**Bag placer for a mushroom substrate filler**

**Who needs it and why**
- Mushroom growers who run their own filling lines and keep them going with their own fitters.
- Today a person opens each empty bag and pulls it over the filler's spout. The work is fast and dull, and it sets the line's pace.
- We want a stand-alone machine beside the filler that takes one bag from a store, opens it and sleeves it on to the spout.
- Volume: 200 machines a year.

**Bags**
- Side-gusseted film, folded 85 mm wide, 320 to 370 mm round, 350 to 550 mm long, about 15 g.
- The mouth may be stretched with 30 N at most.

**The filler (given)**
- Horizontal spout up to 80 mm across, axis 643 mm above the floor, pointing right as seen from the aisle, free for 750 mm behind its tip.
- Up to 400 mm high, the filler's base comes within 130 mm of the spout's axis on the aisle side, where our machine stands.
- Its frame may be used to steady ours. The line builder fences the area.

**Targets**
- 800 bags an hour.
- Store for at least 120 bags, refillable with the machine stopped and its air off. It takes a 100 N push downward.
- No bag on the spout, no signal to fill.
- Within 1,500 mm long, 900 deep and 1,150 high, hoses included; at most 110 kg.
- Levels out 10 mm of floor error either way.

**Site**
- 380 V three-phase, 2.7 kW installed; compressed air at 0.5 MPa.
- 5 to 40 °C, humid, with substrate dust. Electrical enclosure to IP54.
- Emergency stop at the operator's place; a reset alone must start nothing.

**Upkeep**
- Wearing parts are trade items that a plant fitter changes with hand tools.

The designer's answer:

**What the bag and the spout ask**

At 800 bags an hour I have 4.5 s for each. A bag weighs 0.15 N, so payload is nothing; what counts is handling limp film and moving it far. The longest bag needs a straight pull of 550 mm along the spout, and its mouth has only 11 to 19 mm to spare all round an 80 mm tube.

That rules out a swinging arm. One of 700 mm radius bows 56 mm off the line over a 550 mm chord. A six-axis robot could do it, but a plant fitter can't repair one with hand tools. I choose straight axes, each built from trade parts: along the spout, across to it, and short strokes for picking, opening and spreading.

**Getting the mouth open**

The bags lie in a channel with their mouths to the left. A suction beam with four cups lifts the upper film. An air jet could part the lips, but it would hold neither of them while something enters. So a flat suction tube slides under the raised mouth, the beam dips on to it, and as the beam rises again the lips part. The beam's cups end 57 mm above the tube.

At about 20 kPa of vacuum the cups, 24 mm inside, hold 4 × 452 mm² × 0.02 = 36 N, and the tube's six 8 mm holes hold 6 N. Wrinkled film leaks, so I want flow more than deep vacuum: a side channel blower. At 2.2 kW it takes most of the installed power; whether a smaller one would do has to be tested.

The pick cylinder has 20 bore and 150 stroke. It lifts with 236 mm² × 0.5 MPa = 118 N against a head of about 2 kg. A regulator holds the down stroke to 38 N, so the head can settle on a stack of any height. A pilot-operated check valve keeps it up when the air is off, which leaves 28 mm above the store's walls to refill it by the handful.

The opener is a twin-rod cylinder with 125 stroke, set at 45 degrees. Straight back, it would end 586 mm behind the frame's front, under the spout, whose axis lies at 513, and in the way of the spread fingers. Slanted, it ends at 499, and there it is already past the spout's tip. An acetal pad under its tube takes the pick head's push off the rods.

**Round the tip and on to the spout**

Two polished stainless fingers enter the mouth shut, 20 mm high in the 57 mm gap. A rubber pad pinches the upper lip on the top finger with 33 N. At the spout the lower finger goes down until the film is taut. Its twin 10 mm pistons are regulated to 0.15 MPa: 157 mm² × 0.15 = 24 N, under the 30 N limit whatever the girth.

The long axis stops at five places in a cycle, so it gets a servo and a toothed belt, not an air cylinder. A 1.27 N m motor through 3:1 and a pulley of 100 mm a turn gives 1.27 × 3 × 0.95 / 0.0159 = 227 N, and three times that at peak. The arm is about 7 kg, so 20 m/s² takes 140 N. Travel is 640 mm: 550 for the pull, 24 to start clear of the spout's tip, and 66 to take the fingers out of the bag. The belt pulls about 85 mm in front of the rail, which at 680 N puts some 660 N on each of two ball blocks 88 mm apart; they carry several kilonewtons. If the arm overruns at its working 1.1 m/s, ½ × 7 × 1.1² = 4 J plus 680 N over 12 mm, 8 J, meet a 19 J shock absorber. A runaway at the motor's full 1.67 m/s would bring 18 J, and nearly 2 more from the motor's own rotor. That is slightly too much: both absorbers must be a size larger, with lugs to suit.

The cross axis needs 350 mm. A rodded cylinder would be at least 700 long when out, and the control box already takes the first 212 mm of depth where the arm parks; together they break the 900 limit. A magnetically coupled rodless cylinder is 460 long. It pushes 157 N, ample for a slider of about 2.4 kg. A stopper pin gives it a middle position from either side.

**A frame that leans over the filler**

The filler's base leaves me little floor, so the lower frame is 360 deep and only the top reaches back to 620, with the arm hanging under it. Its members are S235 tube, 40 × 40 × 2, welded together. A 3 mm wall would add 14 kg over 13 m of tube and break the mass limit.

At 200 a year I want no dedicated tooling. Tubes are sawn and drilled in jigs; brackets, tray and box are laser-cut and bent, which asks for one thickness and open flanges. Only the carriage plate and the finger housing are milled, because they need square, tapped faces. The suction manifold is stainless, since it can't be painted inside. The beam and the opener's tube are mild steel and just as bare inside, so they may rust there in time. Both, with their end plates and the beam's suction pipe and vent nipple, must become stainless too. Welding pulls a frame out of true, so the guide rail sits on a pad that is welded to its loose rail and ground there, before that rail joins the frame.

The control box has no vents. Its 26 W leave through about 0.4 m² of wall, for a rise near 12 K. Cables run in a slotted duct under the front top rail and down inside the posts. Two energy chains serve the arm, and ribbed hoses follow the pick head and the opener. The stop button drops the blower and the air at once, and the servo's torque after it has braked. Reset only re-arms; the cycle starts from the screen.

**Building and mending it**

Frame, box and tray are welded and powder coated first. Then come feet and box contents, blower and manifold, pick head, rail and drive, the arm built on the bench, and last the opener, the hoses, the air units and the wire duct. For repair the cups push in. With the belt off its pulley, the drive lifts out with its bridge after four screws. Once the belt clamp and the long chain are undone, the boom comes down with four screws and finds its place again on two pins. The belt lid has three screws. With the belt clamp open and the idler unscrewed, the endless belt slips off the drive pulley through a 19 mm gap.

**What holds and what doesn't**

Seven changes named in this text aren't in the model that follows yet: the arched top finger with its lower store walls, the slide strip under the opener's tube, the bracket to the filler, the pick head's collar, the larger shock absorbers, the stainless beam and opener's tube, and the blower's filters. All of them hold up its release.

- **Rate:** to be tested. The arm's moves add up to 3.5 s at rated speeds, which leaves 1.0 s for starts, stops and valves. The next bag is picked meanwhile. There is no room for much more than 800 an hour.
- **Bags and spout:** missed for the narrowest. The shut fingers measure 194 round, so a 320 bag stops them after 63 mm with 77 mm between them, too little for an 80 spout. From about 335 round it clears. This is the price of 88 mm wide fingers. They must stand 8 mm further apart when shut, which gives a 320 bag the 85 mm of a 335 one, yet stay 194 round. That takes an arched top finger, still to be shaped, and store walls 8 mm lower; until then narrow bags need a slimmer spout.
- **Bag length:** met from 350 to 550 for the store and the stroke. The back stop has a thin lock nut, 4 mm high, which leaves 1.7 mm between the nuts at 550; with one of 6.8 they would meet 1 mm early. A bag held out straight would touch the right rear post on its way to the spout, so how its loose tail swings past is to be tested; if it catches, the post needs a smooth guide.
- **Stretching force:** met at about 26 N, 24 from the regulated cylinder and 2 from the lower finger's own weight; the jerk as the film goes taut is to be tested.
- **Store:** 15 g of film makes 0.55 mm a bag at 350 long, so 80 mm holds about 145. Creases will take some; to be tested. Refilling without air: met. A stop in mid-pick leaves the head in the store, and it has to be lifted out by hand. At the top its guide rods stand 17 mm out of the cylinder, and a split shaft collar, 12 bore and 11 wide, is clamped on one of them by its hand lever to keep the head there. The collar, still to be added to the model, is to come with the machine and is taken off before the start; if it is forgotten, the head picks no bag and the filler gets no signal.
- **100 N on the store:** met. On a 40 mm strip of the 2 mm floor, 88 mm between the middles of the walls, it makes 100 × 88 / 4 / (40 × 2² / 6) = 83 MPa, and under 2 MPa where the tray leaves its support; S235 yields at 235.
- **No bag, no signal:** met for most bags by a vacuum switch and by fingers that spread to their end. A 370 bag stops them only 2 mm short of that end, which a reed switch may not tell apart; to be tested.
- **Size:** met, about 1,350 long from the mains cord's loop to the stop's rod right out, 790 deep and 1,020 high.
- **Mass:** met; I first estimated 92 kg, but the parts add up to about 99.
- **Levelling:** met, 13 mm either way.
- **Filler's base:** met, 142 mm from the axis to the rear feet's pads.
- **Supply:** met, 2.2 + 0.4 + 0.06 = 2.66 kW installed, at 0.5 MPa of air. With the blower at full load the mains draw will be higher, for its losses; the buyer has to say whether 2.7 kW limits that too.
- **IP54:** not shown until a finished box passes the dust and splash tests of IEC 60529. Each of its holes is filled by a screw, a stud, a grommet, the gland, a button, the lock or the screen. Its right wall has no spare holes for other fittings; sixteen of 2.8 mm would stay open until someone plugged them. After coating, sealant fills the slits, 0.7 and 1.7 mm wide, that the left post's round corners leave beside the box.
- **Heat:** to be tested. In a hall at 40 °C the air in the box reaches about 52 °C. Many screens are rated for only 50, so the ratings of all devices in the box must be settled first.
- **Damp and dust:** open. The frame is coated and the rail blocks are sealed, but the blower draws its air unfiltered; filters must go in before it and on its relief valve, which also lets in air.
- **Stop and reset:** met by the circuit. The contactor and the dump valve are fed from PLC outputs through the safety relay, and a stop ends the PLC's cycle, so a reset alone switches neither on.
- **Upkeep:** missed for the acetal pad under the opener's tube, which is made to drawing; cylinders, valves, belt, bearings and cups are trade parts. A bought slide strip must replace the pad; its fixing has to be worked out.

One more weakness comes with the overhang: I estimate that a backward push of about 110 N on the top rail lifts the front feet. The frame has to be tied to the filler before it runs. That takes a bolted bracket, and a sling on the frame until it is tight. The bracket's size, and where the filler's frame can take its bolts, have still to be worked out.

design.py (build123d, millimetres) builds the pieces and their assembly, and ends with product, the parts list, where each made piece names the folder of its shop programs. Its other words: bodies: what moves as one, the first standing still; joins: how the copies of a body hold; joints: a tree, each at 0 in the pose drawn; stops: copies that meet at the end of a range; couples: gears, screws, belts and cables; cables: drawn only; order: each copy with the way it comes from, and how far; show: about six seconds of the product at work; slings: cloth or cord fast to two bodies; yearly: how many are made in a year; spec: the ratings, loads, sizes and flows of such a product; drives: what moves each axis; tools: tool points with their payload; unit: two parts of one bought reducer or screw. Part 1 of 5:

FILE: design.py
"""Bag-placing manipulator for a mushroom substrate line. x runs from the frame's left face, y back from its front face, z up from the floor."""

import math

from build123d import *


RIGHT, LEFT, BACK, FRONT, UP, DOWN = (1, 0, 0), (-1, 0, 0), (0, 1, 0), (0, -1, 0), (0, 0, 1), (0, 0, -1)
AXES = {"X": RIGHT, "Y": BACK, "Z": UP}
SECTIONS = {"X": Plane.YZ, "Y": Plane.ZX, "Z": Plane.XY}
CUT = Mode.SUBTRACT
STANDING = (Align.CENTER, Align.CENTER, Align.MIN)
CLEAR = {3: 3.4, 4: 4.5, 5: 5.5, 6: 6.6, 8: 9, 12: 13}  # clearance holes
PITCH = {3: 0.5, 4: 0.7, 5: 0.8, 6: 1, 8: 1.25, 12: 1.75}
PILOT = 2.8  # for 3.5 tapping screws
CLINCH_HOLE, RIVET_HOLE = 5.4, 9  # for M4 clinch nuts and M6 rivet nuts

# Frame
TUBE, WALL, CORNER = 40, 2, 4
HALF = TUBE / 2
LENGTH, DEPTH, TOP_DEPTH = 1110, 360, 620
SILL_Z, MID_Z, TOP_Z = 75, 522, 935  # middles of the rails
SILL_TOP, MID_TOP, CEILING, TOP = SILL_Z + HALF, MID_Z + HALF, TOP_Z - HALF, TOP_Z + HALF
REAR_Y = DEPTH - HALF
SPAN, GAP = LENGTH - 2 * TUBE, DEPTH - 2 * TUBE  # between the posts
FOOT_XS, FOOT_YS = (HALF, LENGTH - HALF), (HALF, REAR_Y)
BAY_X, END_CROSS_X = 697, 1045
GROMMET_HOLE = 25
SILL_WAYS, SILL_OUTLET = (291, 1045), 585  # where air tubes pass the rear sill
LEFT_POST_WAYS, RIGHT_POST_WAYS = (145, 470), (474, 893)
REAR_POST_WAYS = (135, 890)
OPENER_WAY = MID_Z  # in the air post's back
SIGNAL_Y, SOCKET_Y = 85, 250  # the filler's signal cable in the left sill

# Control box
BOX_X, BOX_Z, BOX_W, BOX_D, BOX_T = TUBE, 510, 212, 212, 1.5
BOX_H = CEILING - BOX_Z
BOX_WALL = BOX_X + BOX_W - BOX_T  # inner face of the wall that carries the rails
SCREEN_X, SCREEN_Z, SCREEN_CUTOUT = 145.5, 802, (192, 138)  # 7-inch panel
START_X, STOP_X, BUTTON_Z, BUTTON_HOLE = 89, 206, 688, 22.5  # IEC 60947-5-1 panel hole
LABEL_X, LABEL_Z = 143.5, 614.5
BOX_WAY_Y, BOX_WAY_Z, BOX_WAY = 24, 892, 30
DIN_Y, DIN_LENGTH, DIN_ZS = 62, 144, (797, 671, 560)
DIN_SCREWS = [(y, z) for z in DIN_ZS[:2] for y in (76, 116, 156)] + [(y, DIN_ZS[2]) for y in (96, 176)]
DIN_FACE = BOX_WALL - 7.5
GLAND_X, GLAND_Z, GLAND_HOLE = 64, 540, 16.2
FLOOR_WAY, EARTH = (66, 72), (120, 185)
DOOR_T, DOOR_X, DOOR_Y, DOOR_Z, DOOR_EARTH = 2, BOX_X - 2, TUBE + 2, BOX_Z, (160, 660)
DOOR_W, DOOR_H = BOX_D - DOOR_Y, BOX_H - 2.5
DOORWAY, DOORWAY_AT, GASKET_W, GASKET_T = (150, 380), (127, 712), 8, 3  # the door squeezes its gasket by a third
HINGE_ZS, HINGE_SCREWS, HINGE_INSET, DOOR_INSET = (600, 850), (-12, 12), 13, 24
KNUCKLE, DOOR_SWING = (DOOR_X - 5.5, BOX_D + 3.5), 165
EARTH_LOOP_XS, EARTH_LOOP_Y, EARTH_LOOP_Z = (86, 52), 105, 570  # the door's earth wire has slack for the whole swing
LOCK_Y, LOCK_Z, LOCK_SCREWS, LOCK_HOLE = 72, 712, (-11, 11), 14
# Each cable's diameter and its place in the box's grommet, which it keeps along the duct
LANES = {**{name: (3, 9.5 * math.cos(math.radians(205 + 25 * k)), 9.5 * math.sin(math.radians(205 + 25 * k))) for k, name in enumerate(("filler", "dump", "pick eye", "pick reed", "vacuum", "torque off"))},
         "opener": (4, 5, -2.5), "arm": (5, -1.5, -4.5), "blower": (8, -6.5, 3.5), "valves": (6, 0.5, 8.5), "servo": (6, 7.5, 4.5), "pulses": (5, 1, 1)}

# Wire duct
DUCT_X, DUCT_Y, DUCT_LENGTH, DUCT_H = 275, 22, 768, 43
DUCT_SLOTS, DUCT_PITCH, DUCT_FIRST = 55, 13.7, 15
DUCT_SCREWS = (320, 660, 1000)
DUCT_OUTLETS = (804, 925)  # fingers broken out of the rear wall
RESERVE_XS, RESERVE_YS, RESERVE_ZS, RESERVE_RAMP = (380, 760), (8, 34), (878, 874), 60  # one turn of the filler sensor's lead lies in the duct, to be drawn out on site

# Bag tray
TRAY_X, TRAY_LENGTH, TRAY_Y, TRAY_W, TRAY_H, TRAY_T = 482, 571, 163, 90, 124, 2
TRAY_END, TRAY_BACK = TRAY_X + TRAY_LENGTH, TRAY_Y + TRAY_W / 2
MOUTH_X, SLOT_W, SLOT_FOOT, SLOT_ROUND = 520, 43, 8.5, 6
# The bags are side-gusseted: 85 wide as they lie folded, 320 to 370 round, 350 to 550 long.
# The back stop is set for their length, and its lip marks the fill, 80 deep and under the opener's way
BAG_LENGTH, STOP_W, STOP_H, STOP_LIP = 350, 82, 82, 25
STOP_AT, STOP_FOOT, STOP_Z, STOP_ROD = TRAY_X + BAG_LENGTH, MID_TOP + TRAY_T, 605, 270
END_T, SENSOR_TILT, TAB_W, TAB_HOLE_AT, TAB_SENSOR, SENSOR_HOLE = 3, 16, 30, 22, 18.5, 12.5  # holes for M18 and M12 sensors

# Pick axis: guided cylinder, 20 bore
PICK_X, PICK_STROKE, PICK_BODY, PICK_Z = 719, 150, (36, 83, 187), 750
PICK_FACE = PICK_X + PICK_BODY[0] / 2
PICK_SCREWS = [(TRAY_Y + y, z) for y in (-14, 14) for z in (765, 895)]
PICK_PORTS, PICK_PORT_Y = (761, 882), TRAY_Y - 28
HANGER_T, HANGER_Y, HANGER_WEB, HANGER_FLANGE, HANGER_SLOT = 4, 124, 81, 35, 10.6
EYE_X, EYE_Y, LUG_Z, LUG_T, LUG_W = 758, 183, 754, 3, 30
CHECK_X, CHECK, CHECK_Z, CHECK_SCREWS, CHECK_SCREW_Z, CHECK_PORT = 758, (28, 16, 28), 883, (-7, 7), 7, (24, -10, -7)  # the lift's check valve, on the hanger's flange
BEAM_X, BEAM_LENGTH, BEAM_W, BEAM_H, BEAM_Z = 500, 190, 60, 40, 568  # suction beam
BEAM_END, BEAM_TOP = BEAM_X + BEAM_LENGTH, BEAM_Z + BEAM_H / 2
TONGUE_T, TONGUE_END, TONGUE_SCREWS, DOWEL, DOWEL_YS = 8, 772, [(x, y) for x in (-9, 9) for y in (-14, 14)], (4, 12), (-22, 22)
CUP_HOLE, CUP_SPREAD, CUP_XS, CUP_H = 14, 15, (513, 665), 3.5
VENT_X, VENT_Z, VENT_BORE, VENT_LIFT, VACUUM_Z = 610, BEAM_TOP + 8, 32, 10, 564  # the valve that lets the bag go and the switch that senses it
PIPE, PIPE_WALL, PIPE_LENGTH, ELBOW_R, AIR_HOLE = 32, 1.5, 77, 32, 25
ELBOW_Y = TRAY_Y - BEAM_W / 2 - PIPE_LENGTH
SPIGOT_LENGTH, SPIGOT_WALL, SPIGOT_GROOVES = 40, 2.5, (16, 23, 30)
GROOVE_W, GROOVE_DEPTH, LEAD_IN = 3, 0.5, 1

# Opener: a flat suction tube that a twin-rod cylinder, 16 bore, slides aslant under the bag's mouth. Its y runs back from the tube's tip
OPENER_TIP, OPENER_SLANT, OPEN_STROKE = (590, 224), 45, 125
OPENER_AT = Location((*OPENER_TIP, 0), (0, 0, -OPENER_SLANT))
OPENER_W, OPENER_H, OPENER_WALL, OPENER_CORNER, OPENER_LENGTH, OPENER_Z = 40, 10, 1.5, 2.5, 166, 632
OPENER_HOLES, OPENER_BLEED, OPENER_PORT_Y = [(x, y) for x in (-9, 9) for y in (12, 28, 44)], 110, 148
OPENER_PORT = (OPENER_AT * Pos(0, OPENER_PORT_Y, OPENER_Z - OPENER_H / 2)).position
WINDOW, WINDOW_X = (63, 14), OPENER_TIP[0] - (OPENER_TIP[1] - TRAY_BACK + TRAY_T / 2) * math.tan(math.radians(OPENER_SLANT))
ARM_T, ARM_Y = 5, WALL + OPENER_LENGTH
TWIN_BODY, TWIN_Y, TWIN_SCREW_YS, TWIN_PLATE_SCREWS, TWIN_PORT_YS, TWIN_GROOVE = (54, 178, 21), ARM_Y + ARM_T + 11, (67, 140), (-20, 0, 20), (19, 164), -22.5
BASE_T, BASE_W, BASE_Y, BASE_LENGTH = 8, 70, 140, 200
TWIN_Z = MID_TOP + BASE_T + TWIN_BODY[2] / 2
GLIDE, GLIDE_GAP, GLIDE_STUDS, GLIDE_STUD_Z, GLIDE_SLOT = (72, 28, 4), 0.2, (-22, 22), 608, 8.5  # the pad under the opener tube
GLIDE_WASHER = (4.3, 12, 1)  # ISO 7093: wide, so that the acetal keeps its clamping
GLIDE_Z = OPENER_Z - OPENER_H / 2 - GLIDE_GAP - GLIDE[1] / 2

# Transfer axis: 20 mm profile rail and 5M belt. Its stroke draws on the longest bag and then takes the fingers out of it
TRANSFER = 640
RAIL_X, RAIL_LENGTH, PAD_W, PAD_BAR, PAD_T = 55, 850, 25, 8, 7.5
RAIL_HOLES = [35 + 60 * k for k in range(14)]  # HGR20 hole pitch
RAIL_Y = DEPTH + PAD_T
BLOCK_XS, BLOCK_FACE = (114, 202), RAIL_Y + 30
BLOCK_HOLES = [(x, z) for x in (-18, 18) for z in (-16, 16)]  # HGH20CA
CARRIAGE_X, CARRIAGE_LENGTH, CARRIAGE_H, CARRIAGE_T, CARRIAGE_Z = 73, 170, 60, 12, 902
CARRIAGE_BORE, CARRIAGE_BORE_DEPTH, CARRIAGE_CORNER = 10, 5.5, 5
CARRIAGE_SCREW_XS, CARRIAGE_TAP, BOOM_DOWEL, BOOM_DOWEL_XS = (163, 174, 195, 209), 14, (6, 20), (84, 146.5)
CARRIAGE_Y = BLOCK_FACE + CARRIAGE_T / 2
BELT_Y, BELT_W, BELT_T, PULLEY_D, PULLEY_TEETH, BELT_PITCH = 291, 15, 2, 30.7, 20, 5  # HTD 5M
CLAMP_X, CLAMP, CLAMP_HOLES, SPACER_T = 123, (34, 38, 6), [(x, y) for x in (-9, 9) for y in (-13, 13)], 10
CLAMP_Z = CARRIAGE_Z + SPACER_T
PULLEY_Z = CLAMP_Z + BELT_T + PULLEY_D / 2
BELT_LENGTH, SERVO_X, MOUNT_Y, MOUNT_T, MOUNT_HALF = 1600, 820, 270, 8, 34
IDLER_X = SERVO_X - (BELT_LENGTH - PULLEY_TEETH * BELT_PITCH) / 2
IDLER_SLOT, IDLER_LUG = 17, 50
SERVO_PILOT, SERVO_PCD, REDUCER_PILOT, REDUCER_PCD, REDUCER_LENGTH, REDUCTION = 50, 70, 40, 52, 70, 3  # 60 mm servo flange; round 60 mm reducer
SERVO_HOLES, REDUCER_HOLES = [[(x * pcd / 8 ** 0.5, y * pcd / 8 ** 0.5) for x in (-1, 1) for y in (-1, 1)] for pcd in (SERVO_PCD, REDUCER_PCD)]
PICK_RAIL_X, PICK_RAIL_END, BRIDGE_T, BRIDGE_Y = PICK_FACE + HALF, 258, 6, 204  # the motor's bridge ties the pick rail to the belt rail, over the belt
BRIDGE_SCREWS = [(PICK_RAIL_X, 215), (PICK_RAIL_X, 241), (PICK_RAIL_X, REAR_Y), (SERVO_X + 18, REAR_Y)]
END_LUG, END_HOLE_AT, BUMPER_D, BUMPER_PITCH, BUMPER_OUT, BUMPER_ZS = (64, 36), 44, 14, 1.5, 21, (CARRIAGE_Z, CEILING + 18)
LIMIT_TRIP, OVERTRAVEL = 3, 4  # past each end a limit sensor stops the drive, and then a shock absorber takes the carriage
LIMIT_LUG_Z, LIMIT_GAP, LIMIT_LEAD = 918, 2, 3  # the limit sensors look down on the boom, and switch before its edge reaches their axis
GUARD_T, GUARD_XS, GUARD_Y, GUARD_SCREWS = 2, (TUBE + 2, PICK_FACE - 2), MOUNT_Y - MOUNT_T, (90, 390, 690)
# Energy chains: height, width, bend radius, pitch, and the fixed and the moving run as they lie
LONG_CHAIN, CROSS_CHAIN, CHAIN_WALL, CHAIN_END = (20, 40, 38, 25, 375, 26), (15, 21, 48, 20, 130, 88), 1.5, 20
LONG_LOOP, SHELF_T, SHELF_Y = (105, TOP_DEPTH - TUBE - LONG_CHAIN[0] / 2 - LONG_CHAIN[2]), 2, 508
LONG_CHAIN_XS = [LONG_LOOP[0] + run - CHAIN_END / 2 for run in LONG_CHAIN[4:]]
LONG_CHAIN_ZS, LOOM_TIES, LOOM_DEPTH = (CEILING + LONG_CHAIN[1] / 4, CEILING + 3 * LONG_CHAIN[1] / 4), (540, 630, 720), 9.5

# Cross axis: rodless cylinder, 20 bore
ARM_X, CROSS_Y, CROSS_Z, CROSS_STROKE, CROSS_END, SLIDER = 95, 222, 846, 350, (44, 20, 92), (46, 70, 88)
CROSS_LENGTH = CROSS_STROKE + SLIDER[1] + 2 * CROSS_END[1]
SLIDER_Y = 410
CROSS_RANGE = [CROSS_Y + CROSS_END[1] + SLIDER[1] / 2 - SLIDER_Y, CROSS_Y + CROSS_END[1] + SLIDER[1] / 2 - SLIDER_Y + CROSS_STROKE]
CROSS_HOLES = [(x, y) for x in (-12, 12) for y in (CROSS_END[1] / 2, CROSS_LENGTH - CROSS_END[1] / 2)]
SLIDER_HOLES = [(y, z) for y in (-20, 20) for z in (-16, 16)]
SLIDER_FACE = ARM_X - SLIDER[0] / 2
BOOM_T, BOOM_FLARE = 10, [(117, 254), (140, 277), (140, 310), (223, 380), (223, 420), (194, 444), (136, 444), (136, 515)]
# The stopper's pin is the slider's middle stop from either side; coming forward, the slider stops behind it, well clear of the box
STOPPER_X, STOPPER_PIN, STOPPER_STROKE, STOPPER_BODY, STOPPER_NOSE, STOPPER_SCREWS = 111, 12, 15, (36, 48), 18, [(-12.75, -12.75), (12.75, 12.75)]
STOPPER_Y, RETURN_LANE = SLIDER_Y + SLIDER[1] / 2 + STOPPER_PIN / 2, SLIDER[1] + STOPPER_PIN
JUNCTION_AT, JUNCTION, JUNCTION_SCREWS = (166, 429), (52, 30, 18), (-20, 20)  # the arm's sensor leads meet here
LOOM_Y, LOOM_W, LOOM_T, LOOM_FOOT, LOOM_SCREWS = LONG_LOOP[1] - LONG_CHAIN[2] - LONG_CHAIN[0] / 2, 24, 3, (22, 14), (-6, 6)  # the bracket that pulls the long chain
CROSS_LOOP = (136, 280, CARRIAGE_Z - BOOM_T - CROSS_CHAIN[0] / 2 - CROSS_CHAIN[2])
CROSS_CHAIN_YS = [CROSS_LOOP[1] + run - CHAIN_END / 2 for run in CROSS_CHAIN[4:]]
CROSS_CHAIN_XS = (CROSS_LOOP[0] + CROSS_CHAIN[1] / 4, CROSS_LOOP[0] + 3 * CROSS_CHAIN[1] / 4)

# Fingers: a duck's bill, open at the back, that enters the bag shut, pinches its upper lip and spreads it round a spout of up to 80.
# Their origin is the middle of the bag's rim, under the lower finger
FINGER_X, FINGER_Y, FINGER_Z = 109, TRAY_Y - CROSS_RANGE[0], 670
FINGER_W, FINGER_SHOULDER, FINGER_T, KEEL, WING_ANGLE, WING_X = 88, 16, 2.5, 24, 23, -2
FINGER_TIP = FINGER_SHOULDER + FINGER_W / 2
TOP_FINGER_T, TOP_FINGER_Z, TOP_FINGER_SCREWS = 3, 687, [(-10, -26), (-10, 16), (-29, -5)]
NECK_XS, LEG_Y, LEG_DROP, FOOT_SCREWS = (-19, -5), -46, 21, (-15, 15)
SPREAD_X, SPREAD_BODY, FINGER_STROKE, SPREAD_SCREW_YS, SPREAD_PORT_YS, SPREAD_GROOVE = 82, (42, 136, 17), 90, (46, 78), (117, 129), -17.5  # twin-rod cylinder, 10 bore
HOUSING, HOUSING_Y, HOUSING_Z, HOUSING_CORNER = (35, 75, 60), FINGER_Y + LEG_Y - 2 * FINGER_T, TOP_FINGER_Z + TOP_FINGER_T, 2
SPREAD_Y, SPREAD_Z = HOUSING_Y - SPREAD_BODY[2] / 2, FINGER_Z - LEG_DROP + 10
HOUSING_SCREWS, HOUSING_TAPS = [(270, 712), (305, 712), (287, 736)], {6: 14, 3: 10}
PINCH_BODY, PINCH_Z, PINCH_GAP, PINCH_PAD, PINCH_SCREWS, PINCH_SCREW_Z, PINCH_SINK = (15, 24, 56), 714, 14, (12, 8), (-8.5, 8.5), 11, 3.2
CHEEK_T, CHEEK_TOP, CHEEK_WAIST, CHEEK_TAB, CHEEK_SLOT = 4, 878, 792, 26, 12.6  # the slots set the fingers' height over the tray

# Blower and manifold
BLOWER = (979, 180, 290)  # on the shaft, where housing and cover meet
BLOWER_FINS, RIM_SCREWS, RIM_R = 56, 7, 178
BOLT_XS, BOLT_YS = (776, 916), (50, 310)
BEARER_W, BEARER_T = 30, 6
PORT_SPREAD, PORT_Z, SILENCER_END = 60, 150, 700
MANIFOLD_X, MANIFOLD_Y, MANIFOLD_LENGTH, MANIFOLD_H, STRAP_T = 406, 114, 162, 90, 4
STRAP_Y, STRAP_LENGTH, STRAP_BOLT_YS = 64, 252, (82, 298)
MANIFOLD_Z = SILL_TOP + STRAP_T + MANIFOLD_H / 2
MANIFOLD_TOP = MANIFOLD_Z + MANIFOLD_H / 2
OUTLET_Y, VALVE_Y, VALVE_Z, VALVE_HOLE, INLET_Y = 136, 248, 207, 20, BLOWER[1] + PORT_SPREAD
INLET, INLET_HOLE, MAIN_HOSE_XS = 50, 45, (438, 685)
HOSE_BORE, HOSE_ROOT, HOSE_CREST, HOSE_PITCH, CUFF = 31.2, 36, 37.6, 8, 20
PICK_HOSE = [(MOUTH_X - ELBOW_R - 2, ELBOW_Y - ELBOW_R, BEAM_Z), (MOUTH_X - ELBOW_R - SPIGOT_LENGTH - 2, ELBOW_Y - ELBOW_R, BEAM_Z),
             (380, 10, 561), (337, -10, 537), (313, -30, 499), (306, -42, 455), (322, -30, 405), (352, 4, 362), (378, 66, 325), (397, 114, 288),
             (MANIFOLD_X, OUTLET_Y, MANIFOLD_TOP + SPIGOT_LENGTH + 2), (MANIFOLD_X, OUTLET_Y, MANIFOLD_TOP + 8)]
OPENER_HOSE = [(MANIFOLD_X, VALVE_Y, VALVE_Z + 73), (MANIFOLD_X, VALVE_Y, VALVE_Z + 108), (396, 258, 375), (399, 270, 430), (428, 280, 482), (474, 282, 519), (518, 297, 553), (566, 319, 586),
               *[tuple(OPENER_PORT - (ELBOW_R + x, 0, ELBOW_R)) for x in (SPIGOT_LENGTH + 1, 10)]]

# Air units
AIR_X, AIR_Y, AIR_PLATE, AIR_T = 856, 228, (189, 392), 4
AIR_Z = CEILING - AIR_T
AIR_WINDOW, AIR_NOTCH, AIR_WAY = (990, 410, 80, 50), (48, 389, 54), (932, 16)  # for the cables, the carriage and the fingers' tube
FILTER_X, FILTER_Y, FILTER_HOLE = 990, 258, 30.5
SOFT_X, SOFT_YS, SOFT_HOLE = 885, (250, 522), 18.5  # the regulators for the pick's down stroke and the fingers' spread
PILOTS_X, PILOTS_Y, PILOTS, PILOTS_SCREWS, PILOTS_PITCH = 990, 558, (70, 45, 28), (-27, 27), 13  # the valves of the vent, the stopper and the pinch
VALVES_X, VALVES_Y, VALVE_PITCH, VALVE_SCREWS = 926, 470, 20, (-54, 54)
VALVE_XS = [VALVES_X + VALVE_PITCH * k for k in range(-2, 3)]
CROSS_VALVE_X, COIL_ZS = VALVE_XS[1], (-25, -11)  # the cross slide's valve has a second coil above the first
MAST_X, MAST_Y, MAST_W, MAST_T, MAST_TOP, MAST_ARM, MAST_FOOT = 863, 286, 28, 4, 1012, 80, 32
MAST_SCREWS, MAST_TIE = [(MAST_X + 22, MAST_Y + y) for y in (-7, 7)], 58
LOOP, LOOP_R, LOOP_TIES, TUBE_PITCH = (862, VALVES_Y, 783), 48, (-40, -140), 6  # the tubes that hang from the valves
PILOT_TIES = [((252, 272, 200), (0.15, 0, 1)), ((312, 274, 293), (0.8, 0, 0.6))]
LEAD_TIE, POST_TIE, COIL_TIE, COIL_STEP, TIE_MOUNT_Z = (774, 162, 826), (985, 462, 788), (1104, 292, 858), (12, -4, 5), 718


def block(x0, x1, y0, y1, z0, z1, mode=Mode.ADD):
    """A box between two corners, added to or cut from the part being built."""
    with Locations(((x0 + x1) / 2, (y0 + y1) / 2, (z0 + z1) / 2)):
        Box(abs(x1 - x0), abs(y1 - y0), abs(z1 - z0), mode=mode)


def barrel(d, start, way, length, mode=Mode.ADD):
    """A cylinder that runs from a point along a way, added to or cut from the part being built."""
    with Locations(facing(start, way)):
        Cylinder(d / 2, length, align=STANDING, mode=mode)


def facing(at, way=UP, x=None):
    """The place whose z points along way."""
    return Location(Plane(at, x_dir=x or (BACK if way[0] else RIGHT), z_dir=way))


def outline(points, plane=Plane.XZ, r=0):
    """A closed sketch through points, its corners rounded by r."""
    with BuildSketch(plane) as sketch:
        with BuildLine():
            Polyline(*points, close=True)
        make_face()
        if r:
            fillet(sketch.vertices(), r)
    return sketch.sketch


def hexagon(flats, plane=Plane.XY, turn=0):
    with BuildSketch(plane) as sketch:
        RegularPolygon(flats / 2, 6, major_radius=False, rotation=turn)
    return sketch.sketch


def folded(points, t, plane=Plane.XY):
    """The section of a sheet along its middle line, bent with an inside radius of one thickness."""
    with BuildSketch(plane) as sketch:
        with BuildLine():
            FilletPolyline(*points, radius=1.5 * t)
        trace(line_width=t)
    return sketch.sketch


def drilled(axis, along, side, d, across=(0, 0, 0), half=HALF):
    """A hole in one wall of a tube: its mouth, the drill's way and its diameter."""
    return Vector(AXES[axis]) * along + Vector(side) * half + Vector(across), tuple(-v for v in side), d


def stock(axis, length, holes=(), size=(TUBE, TUBE), wall=WALL, corner=CORNER):
    return dict(axis=axis, length=length, holes=holes, size=size, wall=wall, corner=corner)


def tube(axis, length, holes, size, wall, corner):
    """A length of rectangular tube along an axis, with holes in its walls."""
    with BuildPart() as part:
        with BuildSketch(SECTIONS[axis]):
            RectangleRounded(*size, corner)
            RectangleRounded(size[0] - 2 * wall, size[1] - 2 * wall, corner - wall, mode=CUT)
        extrude(amount=length)
        for mouth, way, d in holes:
            barrel(d, mouth, way, wall + 1, CUT)
    return part.part


def lid(w, h, corner, t=WALL):
    """A plate that closes the end of a tube."""
    with BuildPart() as part:
        with BuildSketch():
            RectangleRounded(w, h, corner)
        extrude(amount=t)
    return part.part


# ---- Frame

FOOT_HOLES = [drilled("X", x, DOWN, CLEAR[12]) for x in FOOT_XS]
FRONT_SILL = stock("X", LENGTH, FOOT_HOLES)
REAR_SILL = stock("X", LENGTH, FOOT_HOLES + [drilled("X", x, FRONT, GROMMET_HOLE) for x in SILL_WAYS] + [drilled("X", SILL_OUTLET, UP, GROMMET_HOLE)])
LEFT_SILL = stock("Y", GAP, [drilled("Y", SIGNAL_Y - TUBE, UP, GROMMET_HOLE), drilled("Y", SOCKET_Y - TUBE, LEFT, GROMMET_HOLE)])
MANIFOLD_SILL = stock("Y", GAP, [drilled("Y", y - TUBE, UP, CLEAR[8]) for y in STRAP_BOLT_YS])
CROSS_RAIL = stock("Y", GAP)
LEFT_POST = stock("Z", TOP - SILL_TOP, [drilled("Z", z - SILL_TOP, BACK, GROMMET_HOLE) for z in LEFT_POST_WAYS])
RIGHT_POST = stock("Z", TOP - SILL_TOP, [drilled("Z", z - SILL_TOP, LEFT, GROMMET_HOLE) for z in RIGHT_POST_WAYS])
REAR_POST = stock("Z", CEILING - SILL_TOP)
AIR_POST = stock("Z", CEILING - SILL_TOP, [drilled("Z", z - SILL_TOP, LEFT, GROMMET_HOLE) for z in REAR_POST_WAYS] + [drilled("Z", OPENER_WAY - SILL_TOP, BACK, GROMMET_HOLE)])
BAY_POST = stock("Z", MID_Z - HALF - SILL_TOP)
BAY_RAIL = stock("X", LENGTH - TUBE - BAY_X + HALF)
LONG_RAIL = stock("X", SPAN)
CHAIN_RAIL = stock("X", SPAN, [drilled("X", LONG_CHAIN_XS[0] - TUBE, FRONT, PILOT, (0, 0, z - TOP_Z)) for z in LONG_CHAIN_ZS])
PICK_RAIL = stock("Y", PICK_RAIL_END - TUBE, [drilled("Y", y - TUBE, UP, RIVET_HOLE) for _, y in BRIDGE_SCREWS[:2]])
BELT_RAIL = stock("X", SPAN, [drilled("X", x - TUBE, UP, PILOT) for x in GUARD_SCREWS] + [drilled("X", x - TUBE, UP, RIVET_HOLE) for x, _ in BRIDGE_SCREWS[2:]])
DUCT_RAIL = stock("X", SPAN, [drilled("X", x - TUBE, DOWN, PILOT, (0, DUCT_Y - HALF, 0)) for x in DUCT_SCREWS])
END_RAIL = stock("Y", TOP_DEPTH - TUBE)


def make_front_sill():
    return tube(**FRONT_SILL)


def make_rear_sill():
    return tube(**REAR_SILL)


def make_left_sill():
    return tube(**LEFT_SILL)


def make_manifold_sill():
    return tube(**MANIFOLD_SILL)


def make_cross_rail():
    return tube(**CROSS_RAIL)


def make_left_post():
    return tube(**LEFT_POST)


def make_right_post():
    return tube(**RIGHT_POST)


def make_rear_post():
    return tube(**REAR_POST)


def make_air_post():
    return tube(**AIR_POST)


def make_bay_post():
    return tube(**BAY_POST)


def make_bay_rail():
    return tube(**BAY_RAIL)


def make_long_rail():
    return tube(**LONG_RAIL)


def make_chain_rail():
    return tube(**CHAIN_RAIL)


def make_pick_rail():
    return tube(**PICK_RAIL)


def make_belt_rail():
    return tube(**BELT_RAIL)


def make_duct_rail():
    return tube(**DUCT_RAIL)


def make_end_rail():
    return tube(**END_RAIL)


def make_bearer():
    """Flat bar between the sills that the blower's foot is bolted to."""
    with BuildPart() as part:
        with BuildSketch():
            Rectangle(BEARER_W, GAP, align=(Align.CENTER, Align.MIN))
            with Locations(*[(0, y - TUBE) for y in BOLT_YS]):
                Circle(CLEAR[8] / 2, mode=CUT)
        extrude(amount=BEARER_T)
    return part.part


def make_rail_pad():
    """The profile rail's seat: welded to the belt rail, and ground flat and tapped before that goes into the frame."""
    with BuildPart() as part:
        with BuildSketch():
            Rectangle(RAIL_LENGTH, PAD_W, align=(Align.MIN, Align.CENTER))
            with Locations(*[(x, 0) for x in RAIL_HOLES]):
                Circle(5 / 2, mode=CUT)
        extrude(amount=PAD_T)
    return part.part


def make_motor_plate():
    """Carries the reducer by its pilot, and hangs under the motor bridge; its lower left corner clears the boom."""
    left, low, top = PICK_RAIL_X + HALF + 2 - SERVO_X, -27, TOP - PULLEY_Z
    with BuildPart() as part:
        with BuildSketch() as sketch:
            Polygon((left, -8), (-22, low), (MOUNT_HALF, low), (MOUNT_HALF, top), (left, top), align=None)
            fillet(sketch.vertices().group_by(Axis.Y)[0], 6)
            Circle(REDUCER_PILOT / 2 + 0.15, mode=CUT)
            with Locations(*REDUCER_HOLES):
                Circle(CLEAR[5] / 2, mode=CUT)
        extrude(amount=MOUNT_T)
    return part.part


def make_motor_bridge():
    """Screwed on top of the pick rail and the belt rail, with the drive ready on its plate; it covers the drive pulley."""
    left, step, right, front, back = PICK_FACE + 2, PICK_RAIL_X + HALF, SERVO_X + MOUNT_HALF, MOUNT_Y - MOUNT_T + 2, DEPTH - CORNER
    with BuildPart() as part:
        with BuildSketch() as sketch:
            Polygon((left, BRIDGE_Y), (step, BRIDGE_Y), (step, front), (right, front), (right, back), (left, back), align=None)
            fillet(sketch.vertices(), 4)
            with Locations(*BRIDGE_SCREWS):
                Circle(CLEAR[6] / 2, mode=CUT)
        extrude(amount=BRIDGE_T)
    return part.part


def make_idler_lug():
    """Its slot takes up the belt."""
    with BuildPart() as part:
        with BuildSketch() as sketch:
            with Locations((0, 4)):
                Rectangle(IDLER_LUG, TUBE, align=(Align.MIN, Align.CENTER))
            fillet(sketch.vertices().group_by(Axis.X)[-1], 8)
            with Locations((IDLER_X - TUBE, 0)):
                SlotOverall(IDLER_SLOT, CLEAR[8], mode=CUT)
        extrude(amount=MOUNT_T)
    return part.part


def make_belt_lid():
    """Guards the belt from above and, by its apron, from the front; it comes off with three screws."""
    (left, right), half, back = GUARD_XS, GUARD_T / 2, DEPTH - CORNER - GUARD_Y
    apron = TUBE + IDLER_LUG + 2
    with BuildPart() as part:
        with BuildSketch() as sketch:
            with Locations((left, 2 * GUARD_T)):
                Rectangle(right - left, back - 2 * GUARD_T, align=Align.MIN)
            fillet(sketch.vertices().group_by(Axis.Y)[-1], 3)
            with Locations(*[(x, REAR_Y - GUARD_Y) for x in GUARD_SCREWS]):
                Circle(CLEAR[4] / 2, mode=CUT)
        extrude(amount=GUARD_T)
        extrude(folded([(half, -TUBE), (half, half), (3 * GUARD_T, half)], GUARD_T, Plane.YZ.offset(apron)), right - apron, dir=RIGHT)
    return part.part


def make_end_lug():
    """Holds the shock absorber at one end of the transfer, in line with the carriage. The origin is the hole."""
    with BuildPart() as part:
        with BuildSketch() as sketch:
            with Locations((-END_HOLE_AT, 0)):
                Rectangle(*END_LUG, align=(Align.MIN, Align.CENTER))
            fillet(sketch.vertices().group_by(Axis.X)[-1], 8)
            Circle(BUMPER_D / 2, mode=CUT)
        extrude(amount=MOUNT_T)
    return part.part


def make_chain_shelf():
    """The long energy chain lies on it, on its side."""
    with BuildPart() as part:
        with BuildSketch():
            RectangleRounded(LONG_CHAIN_XS[0] + CHAIN_END - TUBE - CORNER, TOP_DEPTH - CORNER - SHELF_Y, 6, align=Align.MIN)
        extrude(amount=SHELF_T)
    return part.part


def make_air_plate():
    """Hangs under the top frame with the regulators, the valves and the tube mast."""
    holes = ([(FILTER_X, FILTER_Y, FILTER_HOLE), (AIR_WAY[0], SOFT_YS[1], AIR_WAY[1])] + [(SOFT_X, y, SOFT_HOLE) for y in SOFT_YS] + [(x, y, CLEAR[4]) for x, y in MAST_SCREWS]
             + [(VALVES_X + x, VALVES_Y, CLEAR[5]) for x in VALVE_SCREWS] + [(PILOTS_X + x, PILOTS_Y, CLEAR[5]) for x in PILOTS_SCREWS])
    with BuildPart() as part:
        with BuildSketch():
            RectangleRounded(*AIR_PLATE, 6, align=Align.MIN)
            for x, y, d in holes:
                with Locations((x - AIR_X, y - AIR_Y)):
                    Circle(d / 2, mode=CUT)
            with Locations((AIR_WINDOW[0] - AIR_X, AIR_WINDOW[1] - AIR_Y)):
                RectangleRounded(*AIR_WINDOW[2:], 12, mode=CUT)
            with Locations((0, AIR_NOTCH[1] - AIR_Y)):
                RectangleRounded(2 * AIR_NOTCH[0], AIR_NOTCH[2], 4, mode=CUT)
        extrude(amount=AIR_T)
    return part.part


def make_tube_mast():
    """A bent strip from which the air tubes hang."""
    half, height = MAST_T / 2, MAST_TOP - CEILING
    with BuildPart() as part:
        extrude(folded([(MAST_FOOT, half), (half, half), (half, height - half), (MAST_ARM, height - half)], MAST_T, Plane.XZ), MAST_W / 2, both=True)
        fillet([e for e in part.edges().filter_by(Axis.Z) if e.center().X > MAST_FOOT - 1], 5)
        for x, y in MAST_SCREWS:
            barrel(CLEAR[4], (x - MAST_X, y - MAST_Y, 0), UP, MAST_T, CUT)
        barrel(CLEAR[5], (MAST_TIE, 0, height), DOWN, MAST_T, CUT)
    return part.part


# ---- Control box

FRONT_HOLES = [(x - BOX_X, BUTTON_Z - BOX_Z, BUTTON_HOLE) for x in (START_X, STOP_X)]
SIDE_HOLES = [(BOX_WAY_Y, BOX_WAY_Z - BOX_Z, BOX_WAY)] + [(y, z - BOX_Z, PILOT) for y, z in DIN_SCREWS]
REAR_HOLES = [(GLAND_X - BOX_X, GLAND_Z - BOX_Z, GLAND_HOLE)] + [(HINGE_INSET, z + dz - BOX_Z, CLINCH_HOLE) for z in HINGE_ZS for dz in HINGE_SCREWS]


def make_box_shell():
    """Front and right side in one sheet."""
    half = BOX_T / 2
    with BuildPart() as part:
        extrude(folded([(0, half), (BOX_W - half, half), (BOX_W - half, BOX_D - BOX_T)], BOX_T), BOX_H, dir=UP)
        with Locations((SCREEN_X - BOX_X, 0, SCREEN_Z - BOX_Z)):
            Box(SCREEN_CUTOUT[0], 2 * BOX_T, SCREEN_CUTOUT[1], mode=CUT)
        for x, z, d in FRONT_HOLES:
            barrel(d, (x, 0, z), BACK, BOX_T, CUT)
        for y, z, d in SIDE_HOLES:
            barrel(d, (BOX_W, y, z), LEFT, BOX_T, CUT)
    return part.part


def make_box_back():  # a plate of its own, welded in
    with BuildPart() as part:
        with BuildSketch():
            Rectangle(BOX_W, BOX_H, align=Align.MIN)
            for x, z, d in REAR_HOLES:
                with Locations((x, z)):
                    Circle(d / 2, mode=CUT)
        extrude(amount=BOX_T)
    return part.part


def box_plate(holes):
    with BuildPart() as part:
        with BuildSketch() as sketch:
            with Locations((0, BOX_T)):
                Rectangle(BOX_W - BOX_T, BOX_D - 2 * BOX_T, align=Align.MIN)
            fillet(sketch.vertices().group_by(Axis.X)[-1].sort_by(Axis.Y)[0], BOX_T + 0.5)
            for x, y, d in holes:
                with Locations((x - BOX_X, y)):
                    Circle(d / 2, mode=CUT)
        extrude(amount=BOX_T)
    return part.part


def make_box_roof():
    return box_plate([])


def make_box_floor():
    return box_plate([(*FLOOR_WAY, BOX_WAY), (*EARTH, 4)])


def make_door_frame():
    """Welded into the box's open side, it is the gasket's seat and the lock's keep."""
    with BuildPart() as part:
        with BuildSketch():
            Rectangle(BOX_D - BOX_T - TUBE, BOX_H - 2 * BOX_T, align=Align.MIN)
            with Locations((DOORWAY_AT[0] - TUBE, DOORWAY_AT[1] - BOX_Z - BOX_T)):
                RectangleRounded(*DOORWAY, 4, mode=CUT)
        extrude(amount=BOX_T)
    return part.part


def make_door_gasket():
    with BuildPart() as part:
        with BuildSketch():
            RectangleRounded(*[size + 2 + 2 * GASKET_W for size in DOORWAY], 5 + GASKET_W)
            RectangleRounded(*[size + 2 for size in DOORWAY], 5, mode=CUT)
        extrude(amount=GASKET_T)
    return part.part


def make_door():
    """The box has no vents; the 26 W that it holds leave through its walls."""
    with BuildPart() as part:
        with BuildSketch():
            RectangleRounded(DOOR_W, DOOR_H, 3, align=Align.MIN)
            with Locations((LOCK_Y - DOOR_Y, LOCK_Z - DOOR_Z)):
                Circle(LOCK_HOLE / 2, mode=CUT)
                with Locations(*[(0, z) for z in LOCK_SCREWS]):
                    Circle(CLEAR[4] / 2, mode=CUT)
            with Locations(*[(DOOR_W - DOOR_INSET, z + dz - DOOR_Z) for z in HINGE_ZS for dz in HINGE_SCREWS]):
                Circle(CLINCH_HOLE / 2, mode=CUT)
            with Locations((DOOR_EARTH[0] - DOOR_Y, DOOR_EARTH[1] - DOOR_Z)):
                Circle(4 / 2, mode=CUT)
        extrude(amount=DOOR_T)
    return part.part


# ---- Tray

def make_tray():
    """Front wall and floor of the bag store, with a slot for the suction pipe."""
    side, floor, mouth = (TRAY_W - TRAY_T) / 2, TRAY_T / 2, MOUTH_X - TRAY_X
    with BuildPart() as part:
        extrude(folded([(-side, TRAY_H), (-side, floor), (TRAY_W / 2 - TRAY_T, floor)], TRAY_T, Plane.YZ), TRAY_LENGTH, dir=RIGHT)
        with BuildSketch(Plane.XZ.offset(TRAY_W / 2)):
            with Locations((mouth, SLOT_FOOT + TRAY_H)):
                SlotOverall(2 * TRAY_H, SLOT_W, rotation=90)
        extrude(amount=-TRAY_T, mode=CUT)
        fillet([e for e in part.edges().filter_by(Axis.Y).group_by(Axis.Z)[-1] if abs(abs(e.center().X - mouth) - SLOT_W / 2) < 0.1], SLOT_ROUND)
    return part.part


def make_tray_back():  # a plate of its own, welded on
    """The rear wall, with a window for the opener and two holes for its pad's studs."""
    with BuildPart() as part:
        with BuildSketch():
            Rectangle(TRAY_LENGTH, TRAY_H, align=Align.MIN)
            with Locations((WINDOW_X - TRAY_X, OPENER_Z - MID_TOP)):
                RectangleRounded(*WINDOW, 3, mode=CUT)
            with Locations(*[(WINDOW_X + x - TRAY_X, GLIDE_STUD_Z - MID_TOP) for x in GLIDE_STUDS]):
                Circle(4 / 2, mode=CUT)
        extrude(amount=TRAY_T)
    return part.part


def make_tray_end():
    with BuildPart() as part:
        with BuildSketch() as sketch:
            Rectangle(TRAY_W, TRAY_H, align=(Align.CENTER, Align.MIN))
            fillet(sketch.vertices().group_by(Axis.Y)[0].sort_by(Axis.X)[0], 2 * TRAY_T)
        extrude(amount=TRAY_T)
    return part.part


TAB_WAY = Vector(math.cos(math.radians(SENSOR_TILT)), 0, -math.sin(math.radians(SENSOR_TILT)))
SENSOR_WAY = Vector(-TAB_WAY.Z, 0, TAB_WAY.X)
TAB_KNEE = Vector(END_T / 2, 0, TRAY_H + 7)
TAB_HOLE = TAB_KNEE + TAB_WAY * TAB_HOLE_AT


def make_sensor_end():
    """The tray's far end, with a tab bent over for the sensor that watches the filler."""
    with BuildPart() as part:
        with BuildSketch(Plane.YZ) as sketch:
            Rectangle(TRAY_W, TRAY_H, align=(Align.CENTER, Align.MIN))
            fillet(sketch.vertices().group_by(Axis.Y)[0].sort_by(Axis.X)[0], 2 * TRAY_T)
        extrude(amount=END_T)
        extrude(folded([(TAB_KNEE.X, TRAY_H), (TAB_KNEE.X, TAB_KNEE.Z), (TAB_HOLE.X, TAB_HOLE.Z)], END_T, Plane.XZ), TAB_W / 2, both=True)
        barrel(TAB_W, TAB_HOLE - SENSOR_WAY * END_T / 2, tuple(SENSOR_WAY), END_T)
        barrel(TAB_SENSOR, TAB_HOLE - SENSOR_WAY * END_T, tuple(SENSOR_WAY), 2 * END_T, CUT)
        barrel(CLEAR[8], (0, 0, STOP_Z - MID_TOP), RIGHT, END_T, CUT)
    return part.part


def make_back_stop():
    """Slides on the tray's floor to suit the bags' length; its lip keeps their closed ends from lifting out."""
    half = TRAY_T / 2
    with BuildPart() as part:
        extrude(folded([(half, 0), (half, STOP_H - half), (-STOP_LIP, STOP_H - half)], TRAY_T, Plane.XZ), STOP_W / 2, both=True)
        fillet(part.edges().filter_by(Axis.Z).group_by(Axis.X)[0], 8)
        barrel(CLEAR[8], (0, 0, STOP_Z - STOP_FOOT), RIGHT, TRAY_T, CUT)
    return part.part


# ---- Pick head

def make_pick_hanger():
    """An angle under the pick rail; the pick cylinder is set in its slots so that the beam runs clear of the tray's walls."""
    half = HANGER_T / 2
    with BuildPart() as part:
        extrude(folded([(half, HANGER_WEB), (half, half), (HANGER_FLANGE, half)], HANGER_T), CEILING - PICK_Z, dir=UP)
        with BuildSketch(Plane.YZ), Locations(*[(y - HANGER_Y, z - PICK_Z) for y, z in PICK_SCREWS]):
            SlotOverall(HANGER_SLOT, CLEAR[6])
        extrude(amount=HANGER_T, mode=CUT)
        for x in CHECK_SCREWS:
            barrel(3, (CHECK_X + x - PICK_FACE, 0, CHECK_Z + CHECK_SCREW_Z - PICK_Z), BACK, HANGER_T, CUT)
    return part.part


LUG_REACH = EYE_X - PICK_FACE - HANGER_T


def make_sensor_lug():
    with BuildPart() as part:
        with BuildSketch():
            Rectangle(LUG_REACH, LUG_W, align=(Align.MIN, Align.CENTER))
            with Locations((LUG_REACH, 0)):
                Circle(LUG_W / 2)
                Circle(SENSOR_HOLE / 2, mode=CUT)
        extrude(amount=LUG_T)
    return part.part


SUCTION_BEAM = stock("X", BEAM_LENGTH, size=(BEAM_W, BEAM_H), holes=(
    [drilled("X", x - BEAM_X, DOWN, CUP_HOLE, (0, y, 0), BEAM_H / 2) for x in CUP_XS for y in (-CUP_SPREAD, CUP_SPREAD)]
    + [drilled("X", VENT_X - BEAM_X, UP, VENT_BORE, half=BEAM_H / 2), drilled("X", MOUTH_X - BEAM_X, FRONT, AIR_HOLE, half=BEAM_W / 2)]))


def make_suction_beam():
    return tube(**SUCTION_BEAM)


def make_beam_cap():
    return lid(BEAM_W, BEAM_H, CORNER)


def make_beam_end():
    """Closes the beam, spreads the tongue's load into all four of its walls, and is tapped for the vacuum switch."""
    with BuildPart() as part:
        add(lid(BEAM_W, BEAM_H, CORNER, TONGUE_T))
        barrel(5, (0, VACUUM_Z - BEAM_Z, 0), UP, TONGUE_T, CUT)
    return part.part


def make_beam_tongue():
    """Dowelled and screwed from below to the pick cylinder's plate; its end is the upper sensor's flag. The origin is under the piston."""
    with BuildPart() as part:
        with BuildSketch() as sketch:
            with Locations((BEAM_END + TONGUE_T - PICK_X, 0)):
                Rectangle(TONGUE_END - BEAM_END - TONGUE_T, BEAM_W, align=(Align.MIN, Align.CENTER))
            fillet(sketch.vertices().group_by(Axis.X)[-1], 6)
            with Locations(*TONGUE_SCREWS):
                Circle(CLEAR[5] / 2, mode=CUT)
            with Locations(*[(0, y) for y in DOWEL_YS]):
                Circle(DOWEL[0] / 2, mode=CUT)
        extrude(amount=TONGUE_T)
    return part.part


def make_suction_pipe():
    with BuildPart() as part:
        with BuildSketch():
            Circle(PIPE / 2)
            Circle(PIPE / 2 - PIPE_WALL, mode=CUT)
        extrude(amount=PIPE_LENGTH)
    return part.part


def spigot(d):
    """A weld-on hose tail with three grip grooves."""
    with BuildPart() as part:
        with BuildSketch(Plane.XZ) as sketch:
            with Locations((d / 2, 0)):
                Rectangle(SPIGOT_WALL, SPIGOT_LENGTH, align=(Align.MAX, Align.MIN))
            chamfer(sketch.vertices().group_by(Axis.Y)[-1].sort_by(Axis.X)[-1], LEAD_IN)
            with Locations(*[(d / 2, z) for z in SPIGOT_GROOVES]):
                Rectangle(GROOVE_DEPTH, GROOVE_W, align=(Align.MAX, Align.MIN), mode=CUT)
        revolve(axis=Axis.Z)
    return part.part


def make_hose_spigot():
    return spigot(PIPE)


def make_inlet_spigot():
    return spigot(INLET)

# ---- Opener

# Six holes hold the lower lip; a small one bleeds the tube when its valve shuts
OPENER_TUBE = stock("Y", OPENER_LENGTH, size=(OPENER_H, OPENER_W), wall=OPENER_WALL, corner=OPENER_CORNER, holes=(
    [drilled("Y", y - WALL, UP, d, (x, 0, 0), OPENER_H / 2) for x, y, d in [(*at, 8) for at in OPENER_HOLES] + [(0, OPENER_BLEED, 3)]]
    + [drilled("Y", OPENER_PORT_Y - WALL, DOWN, VALVE_HOLE, half=OPENER_H / 2)]))


def make_opener_tube():
    return tube(**OPENER_TUBE)


def make_opener_cap():
    return lid(OPENER_W, OPENER_H, OPENER_CORNER)


def make_opener_arm():
    """Rises from the twin-rod cylinder's plate and closes the opener tube's rear end."""
    w, h, side, top = TWIN_BODY[0] / 2, TWIN_BODY[2] / 2 - 1.5, OPENER_W / 2, OPENER_Z + OPENER_H / 2 - TWIN_Z
    with BuildPart() as part:
        with BuildSketch() as sketch:
            Polygon((-w, -h), (w, -h), (w, h), (side, top - OPENER_H), (side, top), (-side, top), (-side, top - OPENER_H), (-w, h), align=None)
            fillet(sketch.vertices(), OPENER_CORNER)
            with Locations(*[(x, 0) for x in TWIN_PLATE_SCREWS]):
                Circle(CLEAR[4] / 2, mode=CUT)
        extrude(amount=ARM_T)
    return part.part


def make_opener_pad():
    """Set up under the opener tube, it takes the pick head's weight and push off the opener's rods."""
    with BuildPart() as part:
        with BuildSketch():
            RectangleRounded(*GLIDE[:2], 2)
            with Locations(*[(x, GLIDE_STUD_Z - GLIDE_Z) for x in GLIDE_STUDS]):
                SlotOverall(GLIDE_SLOT, CLEAR[4], rotation=90, mode=CUT)
        extrude(amount=GLIDE[2])
    return part.part


def make_opener_base():
    with BuildPart() as part:
        with BuildSketch():
            RectangleRounded(BASE_W, BASE_LENGTH, 6, align=(Align.CENTER, Align.MIN))
            with Locations(*[(0, TWIN_Y + y - BASE_Y) for y in TWIN_SCREW_YS]):
                Circle(4 / 2, mode=CUT)
        extrude(amount=BASE_T)
    return part.part


# ---- Manifold

MANIFOLD = stock("Y", MANIFOLD_LENGTH, size=(MANIFOLD_H, TUBE), holes=[
    drilled("Y", OUTLET_Y - MANIFOLD_Y, UP, AIR_HOLE, half=MANIFOLD_H / 2), drilled("Y", VALVE_Y - MANIFOLD_Y, UP, VALVE_HOLE, half=MANIFOLD_H / 2),
    drilled("Y", INLET_Y - MANIFOLD_Y, RIGHT, INLET_HOLE, (0, 0, PORT_Z - MANIFOLD_Z))])


def make_manifold():
    return tube(**MANIFOLD)


def make_manifold_cap():
    return lid(TUBE, MANIFOLD_H, CORNER)


def make_manifold_strap():
    with BuildPart() as part:
        with BuildSketch():
            RectangleRounded(TUBE, STRAP_LENGTH, 10, align=(Align.CENTER, Align.MIN))
            with Locations(*[(0, y - STRAP_Y) for y in STRAP_BOLT_YS]):
                Circle(CLEAR[8] / 2, mode=CUT)
        extrude(amount=STRAP_T)
    return part.part


# ---- Arm

CARRIAGE_HOLES = [(x + dx - CARRIAGE_X, TOP_Z + dz - CARRIAGE_Z) for x in BLOCK_XS for dx, dz in BLOCK_HOLES]


def make_carriage():
    """Screwed to the two rail blocks, with the boom under its lower edge. Its counterbored face is z = 0."""
    with BuildPart() as part:
        with BuildSketch() as sketch:
            Rectangle(CARRIAGE_LENGTH, CARRIAGE_H, align=Align.MIN)
            fillet(sketch.vertices().group_by(Axis.Y)[-1], CARRIAGE_CORNER)
        extrude(amount=CARRIAGE_T)
        for x, y in CARRIAGE_HOLES:
            barrel(CLEAR[5], (x, y, 0), UP, CARRIAGE_T, CUT)
            barrel(CARRIAGE_BORE, (x, y, 0), UP, CARRIAGE_BORE_DEPTH, CUT)
        for x in CARRIAGE_SCREW_XS:
            barrel(6, (x - CARRIAGE_X, 0, CARRIAGE_T / 2), BACK, CARRIAGE_TAP, CUT)
        for x in BOOM_DOWEL_XS:
            barrel(BOOM_DOWEL[0], (x - CARRIAGE_X, 0, CARRIAGE_T / 2), BACK, BOOM_DOWEL[1] - BOOM_T + 1, CUT)
    return part.part


BOOM_HOLES = CROSS_HOLES + [(x - ARM_X, CARRIAGE_Y - CROSS_Y) for x in CARRIAGE_SCREW_XS]
BOOM_DOWELS, BOOM_SLIP = [(x - ARM_X, CARRIAGE_Y - CROSS_Y) for x in BOOM_DOWEL_XS], BOOM_DOWEL[0] + 0.03
BOOM_TAPS = [(x - ARM_X, y - CROSS_Y, d) for d, places in (
    (4, [(CLAMP_X + x, BELT_Y + y) for x, y in CLAMP_HOLES] + [(LONG_CHAIN_XS[1] + x, LOOM_Y + LOOM_FOOT[1]) for x in LOOM_SCREWS]),
    (5, [(STOPPER_X + x, STOPPER_Y + y) for x, y in STOPPER_SCREWS]),
    (3, [(JUNCTION_AT[0] + x, JUNCTION_AT[1]) for x in JUNCTION_SCREWS] + [(x, CROSS_CHAIN_YS[0]) for x in CROSS_CHAIN_XS])) for x, y in places]


def make_boom():
    """Carries the rodless cylinder by its end plates, and the belt's clamp, the stopper and both energy chains."""
    w, flare = CROSS_END[0] / 2, [(x - ARM_X, y - CROSS_Y) for x, y in BOOM_FLARE]
    with BuildPart() as part:
        with BuildSketch() as sketch:
            Polygon((-w, 0), (w, 0), *flare, (w, flare[-1][1] + 30), (w, CROSS_LENGTH), (-w, CROSS_LENGTH), align=None)
            fillet(sketch.vertices(), 5)
            with Locations(*BOOM_HOLES):
                Circle(CLEAR[6] / 2, mode=CUT)
            with Locations(*BOOM_DOWELS):
                Circle(BOOM_SLIP / 2, mode=CUT)
            with Locations((STOPPER_X - ARM_X, STOPPER_Y - CROSS_Y)):
                Circle(STOPPER_NOSE / 2 + 0.15, mode=CUT)
            for x, y, d in BOOM_TAPS:
                with Locations((x, y)):
                    Circle(d / 2, mode=CUT)
        extrude(amount=BOOM_T)
    return part.part


def make_belt_spacer():
    with BuildPart() as part:
        with BuildSketch():
            RectangleRounded(*CLAMP[:2], 3)
            with Locations(*CLAMP_HOLES):
                Circle(CLEAR[4] / 2, mode=CUT)
        extrude(amount=SPACER_T)
    return part.part


def make_loom_bracket():
    """Stands on the boom and pulls the long energy chain, which is screwed to its face y = 0."""
    half = LOOM_T / 2
    with BuildPart() as part:
        extrude(folded([(LOOM_FOOT[0], half), (-half, half), (-half, TOP - CARRIAGE_Z)], LOOM_T, Plane.YZ), LOOM_W / 2, both=True)
        fillet(part.edges().filter_by(Axis.Y).group_by(Axis.Z)[-1], 4)
        for x in LOOM_SCREWS:
            barrel(CLEAR[4], (x, LOOM_FOOT[1], 0), UP, LOOM_T, CUT)
        for z in LONG_CHAIN_ZS:
            barrel(3, (0, 0, z - CARRIAGE_Z), FRONT, LOOM_T, CUT)
    return part.part


# The cheek's outline, about the slider's middle; its tab hangs between the first and the last point
CHEEK_EDGE = [(y - SLIDER_Y, z - CROSS_Z) for y, z in [
    (CROSS_CHAIN_YS[1] - CHEEK_TAB / 2, CHEEK_WAIST), (CROSS_CHAIN_YS[1] - CHEEK_TAB, CHEEK_WAIST), (HOUSING_Y + HOUSING[1], HOUSING_Z + 6), (HOUSING_Y + 8, HOUSING_Z + 6),
    (HOUSING_Y + 8, HOUSING_Z + HOUSING[2]), (SLIDER_Y - 32, CHEEK_TOP), (SLIDER_Y + 32, CHEEK_TOP), (SLIDER_Y + 32, CROSS_Z - 32), (CROSS_CHAIN_YS[1] + CHEEK_TAB, CHEEK_WAIST),
    (CROSS_CHAIN_YS[1] + CHEEK_TAB / 2, CHEEK_WAIST)]]
CHEEK_X, CHEEK_SHELF = SLIDER_FACE - CHEEK_T, CROSS_LOOP[2] - CROSS_CHAIN[2] - CROSS_CHAIN[0] / 2


def make_cheek():
    """Hangs the finger housing from the slider; a tab reaches under the slider and pulls the cross chain."""
    half, shelf, reach = CHEEK_T / 2, CHEEK_SHELF - CHEEK_T / 2 - CROSS_Z, CROSS_LOOP[0] + CROSS_CHAIN[1] - CHEEK_X
    with BuildPart() as part:
        with BuildSketch(Plane.YZ) as sketch:
            with BuildLine():
                Polyline(*CHEEK_EDGE, close=True)
            make_face()
            fillet(sketch.vertices(), 6)
            with Locations(*SLIDER_HOLES):
                Circle(CLEAR[6] / 2, mode=CUT)
            with Locations(*[(y - SLIDER_Y, z - CROSS_Z) for y, z in HOUSING_SCREWS]):
                SlotOverall(CHEEK_SLOT, CLEAR[6], rotation=90, mode=CUT)
        extrude(amount=CHEEK_T)
        extrude(folded([(half, CHEEK_WAIST - CROSS_Z + 1), (half, shelf), (reach, shelf)], CHEEK_T, Plane.XZ.offset(SLIDER_Y - CROSS_CHAIN_YS[1])), CHEEK_TAB / 2, both=True)
        for x in CROSS_CHAIN_XS:
            barrel(3, (x - CHEEK_X, CROSS_CHAIN_YS[1] - SLIDER_Y, shelf - half), UP, CHEEK_T, CUT)
    return part.part


# The housing's tapped holes: mouth, way and thread
HOUSING_HOLES = [(Vector(at) - (SLIDER_FACE, HOUSING_Y, HOUSING_Z), way, d) for at, way, d in (
    *[((SLIDER_FACE, y, z), RIGHT, 6) for y, z in HOUSING_SCREWS], *[((SPREAD_X, HOUSING_Y, SPREAD_Z + z), BACK, 3) for z in SPREAD_SCREW_YS],
    *[((SLIDER_FACE + HOUSING[0], FINGER_Y + y, PINCH_Z + PINCH_SCREW_Z), LEFT, 3) for y in PINCH_SCREWS], *[((FINGER_X + x, FINGER_Y + y, HOUSING_Z), UP, 3) for x, y in TOP_FINGER_SCREWS])]


def make_finger_housing():
    """A block with the top finger below, the spreading cylinder in front and the pinch on its right, where the bag's rim comes to rest."""
    with BuildPart() as part:
        with BuildSketch(Plane.YZ):
            RectangleRounded(*HOUSING[1:], HOUSING_CORNER, align=Align.MIN)
        extrude(amount=HOUSING[0])
        for at, way, d in HOUSING_HOLES:
            barrel(d, at, way, HOUSING_TAPS[d], CUT)
    return part.part


SINK = 6.8  # for ISO 10642 M3


def make_top_finger():
    """Flat, with a pointed nose that finds the bag's mouth and pushes its gussets out; it is the pinch's anvil."""
    w, heel = FINGER_W / 2, SLIDER_FACE + 2 - FINGER_X
    with BuildPart() as part:
        with BuildSketch() as sketch:
            Polygon((heel, -w / 2), (heel / 2, -w), (FINGER_SHOULDER, -w), (FINGER_TIP, 0), (FINGER_SHOULDER, w), (WING_X, w), (heel, w / 4), align=None)
            fillet(sketch.vertices(), 6)
        extrude(amount=TOP_FINGER_T)
        with Locations(*[facing((x, y, 0), DOWN) for x, y in TOP_FINGER_SCREWS]):
            CounterSinkHole(CLEAR[3] / 2, SINK / 2, counter_sink_angle=90)
    return part.part
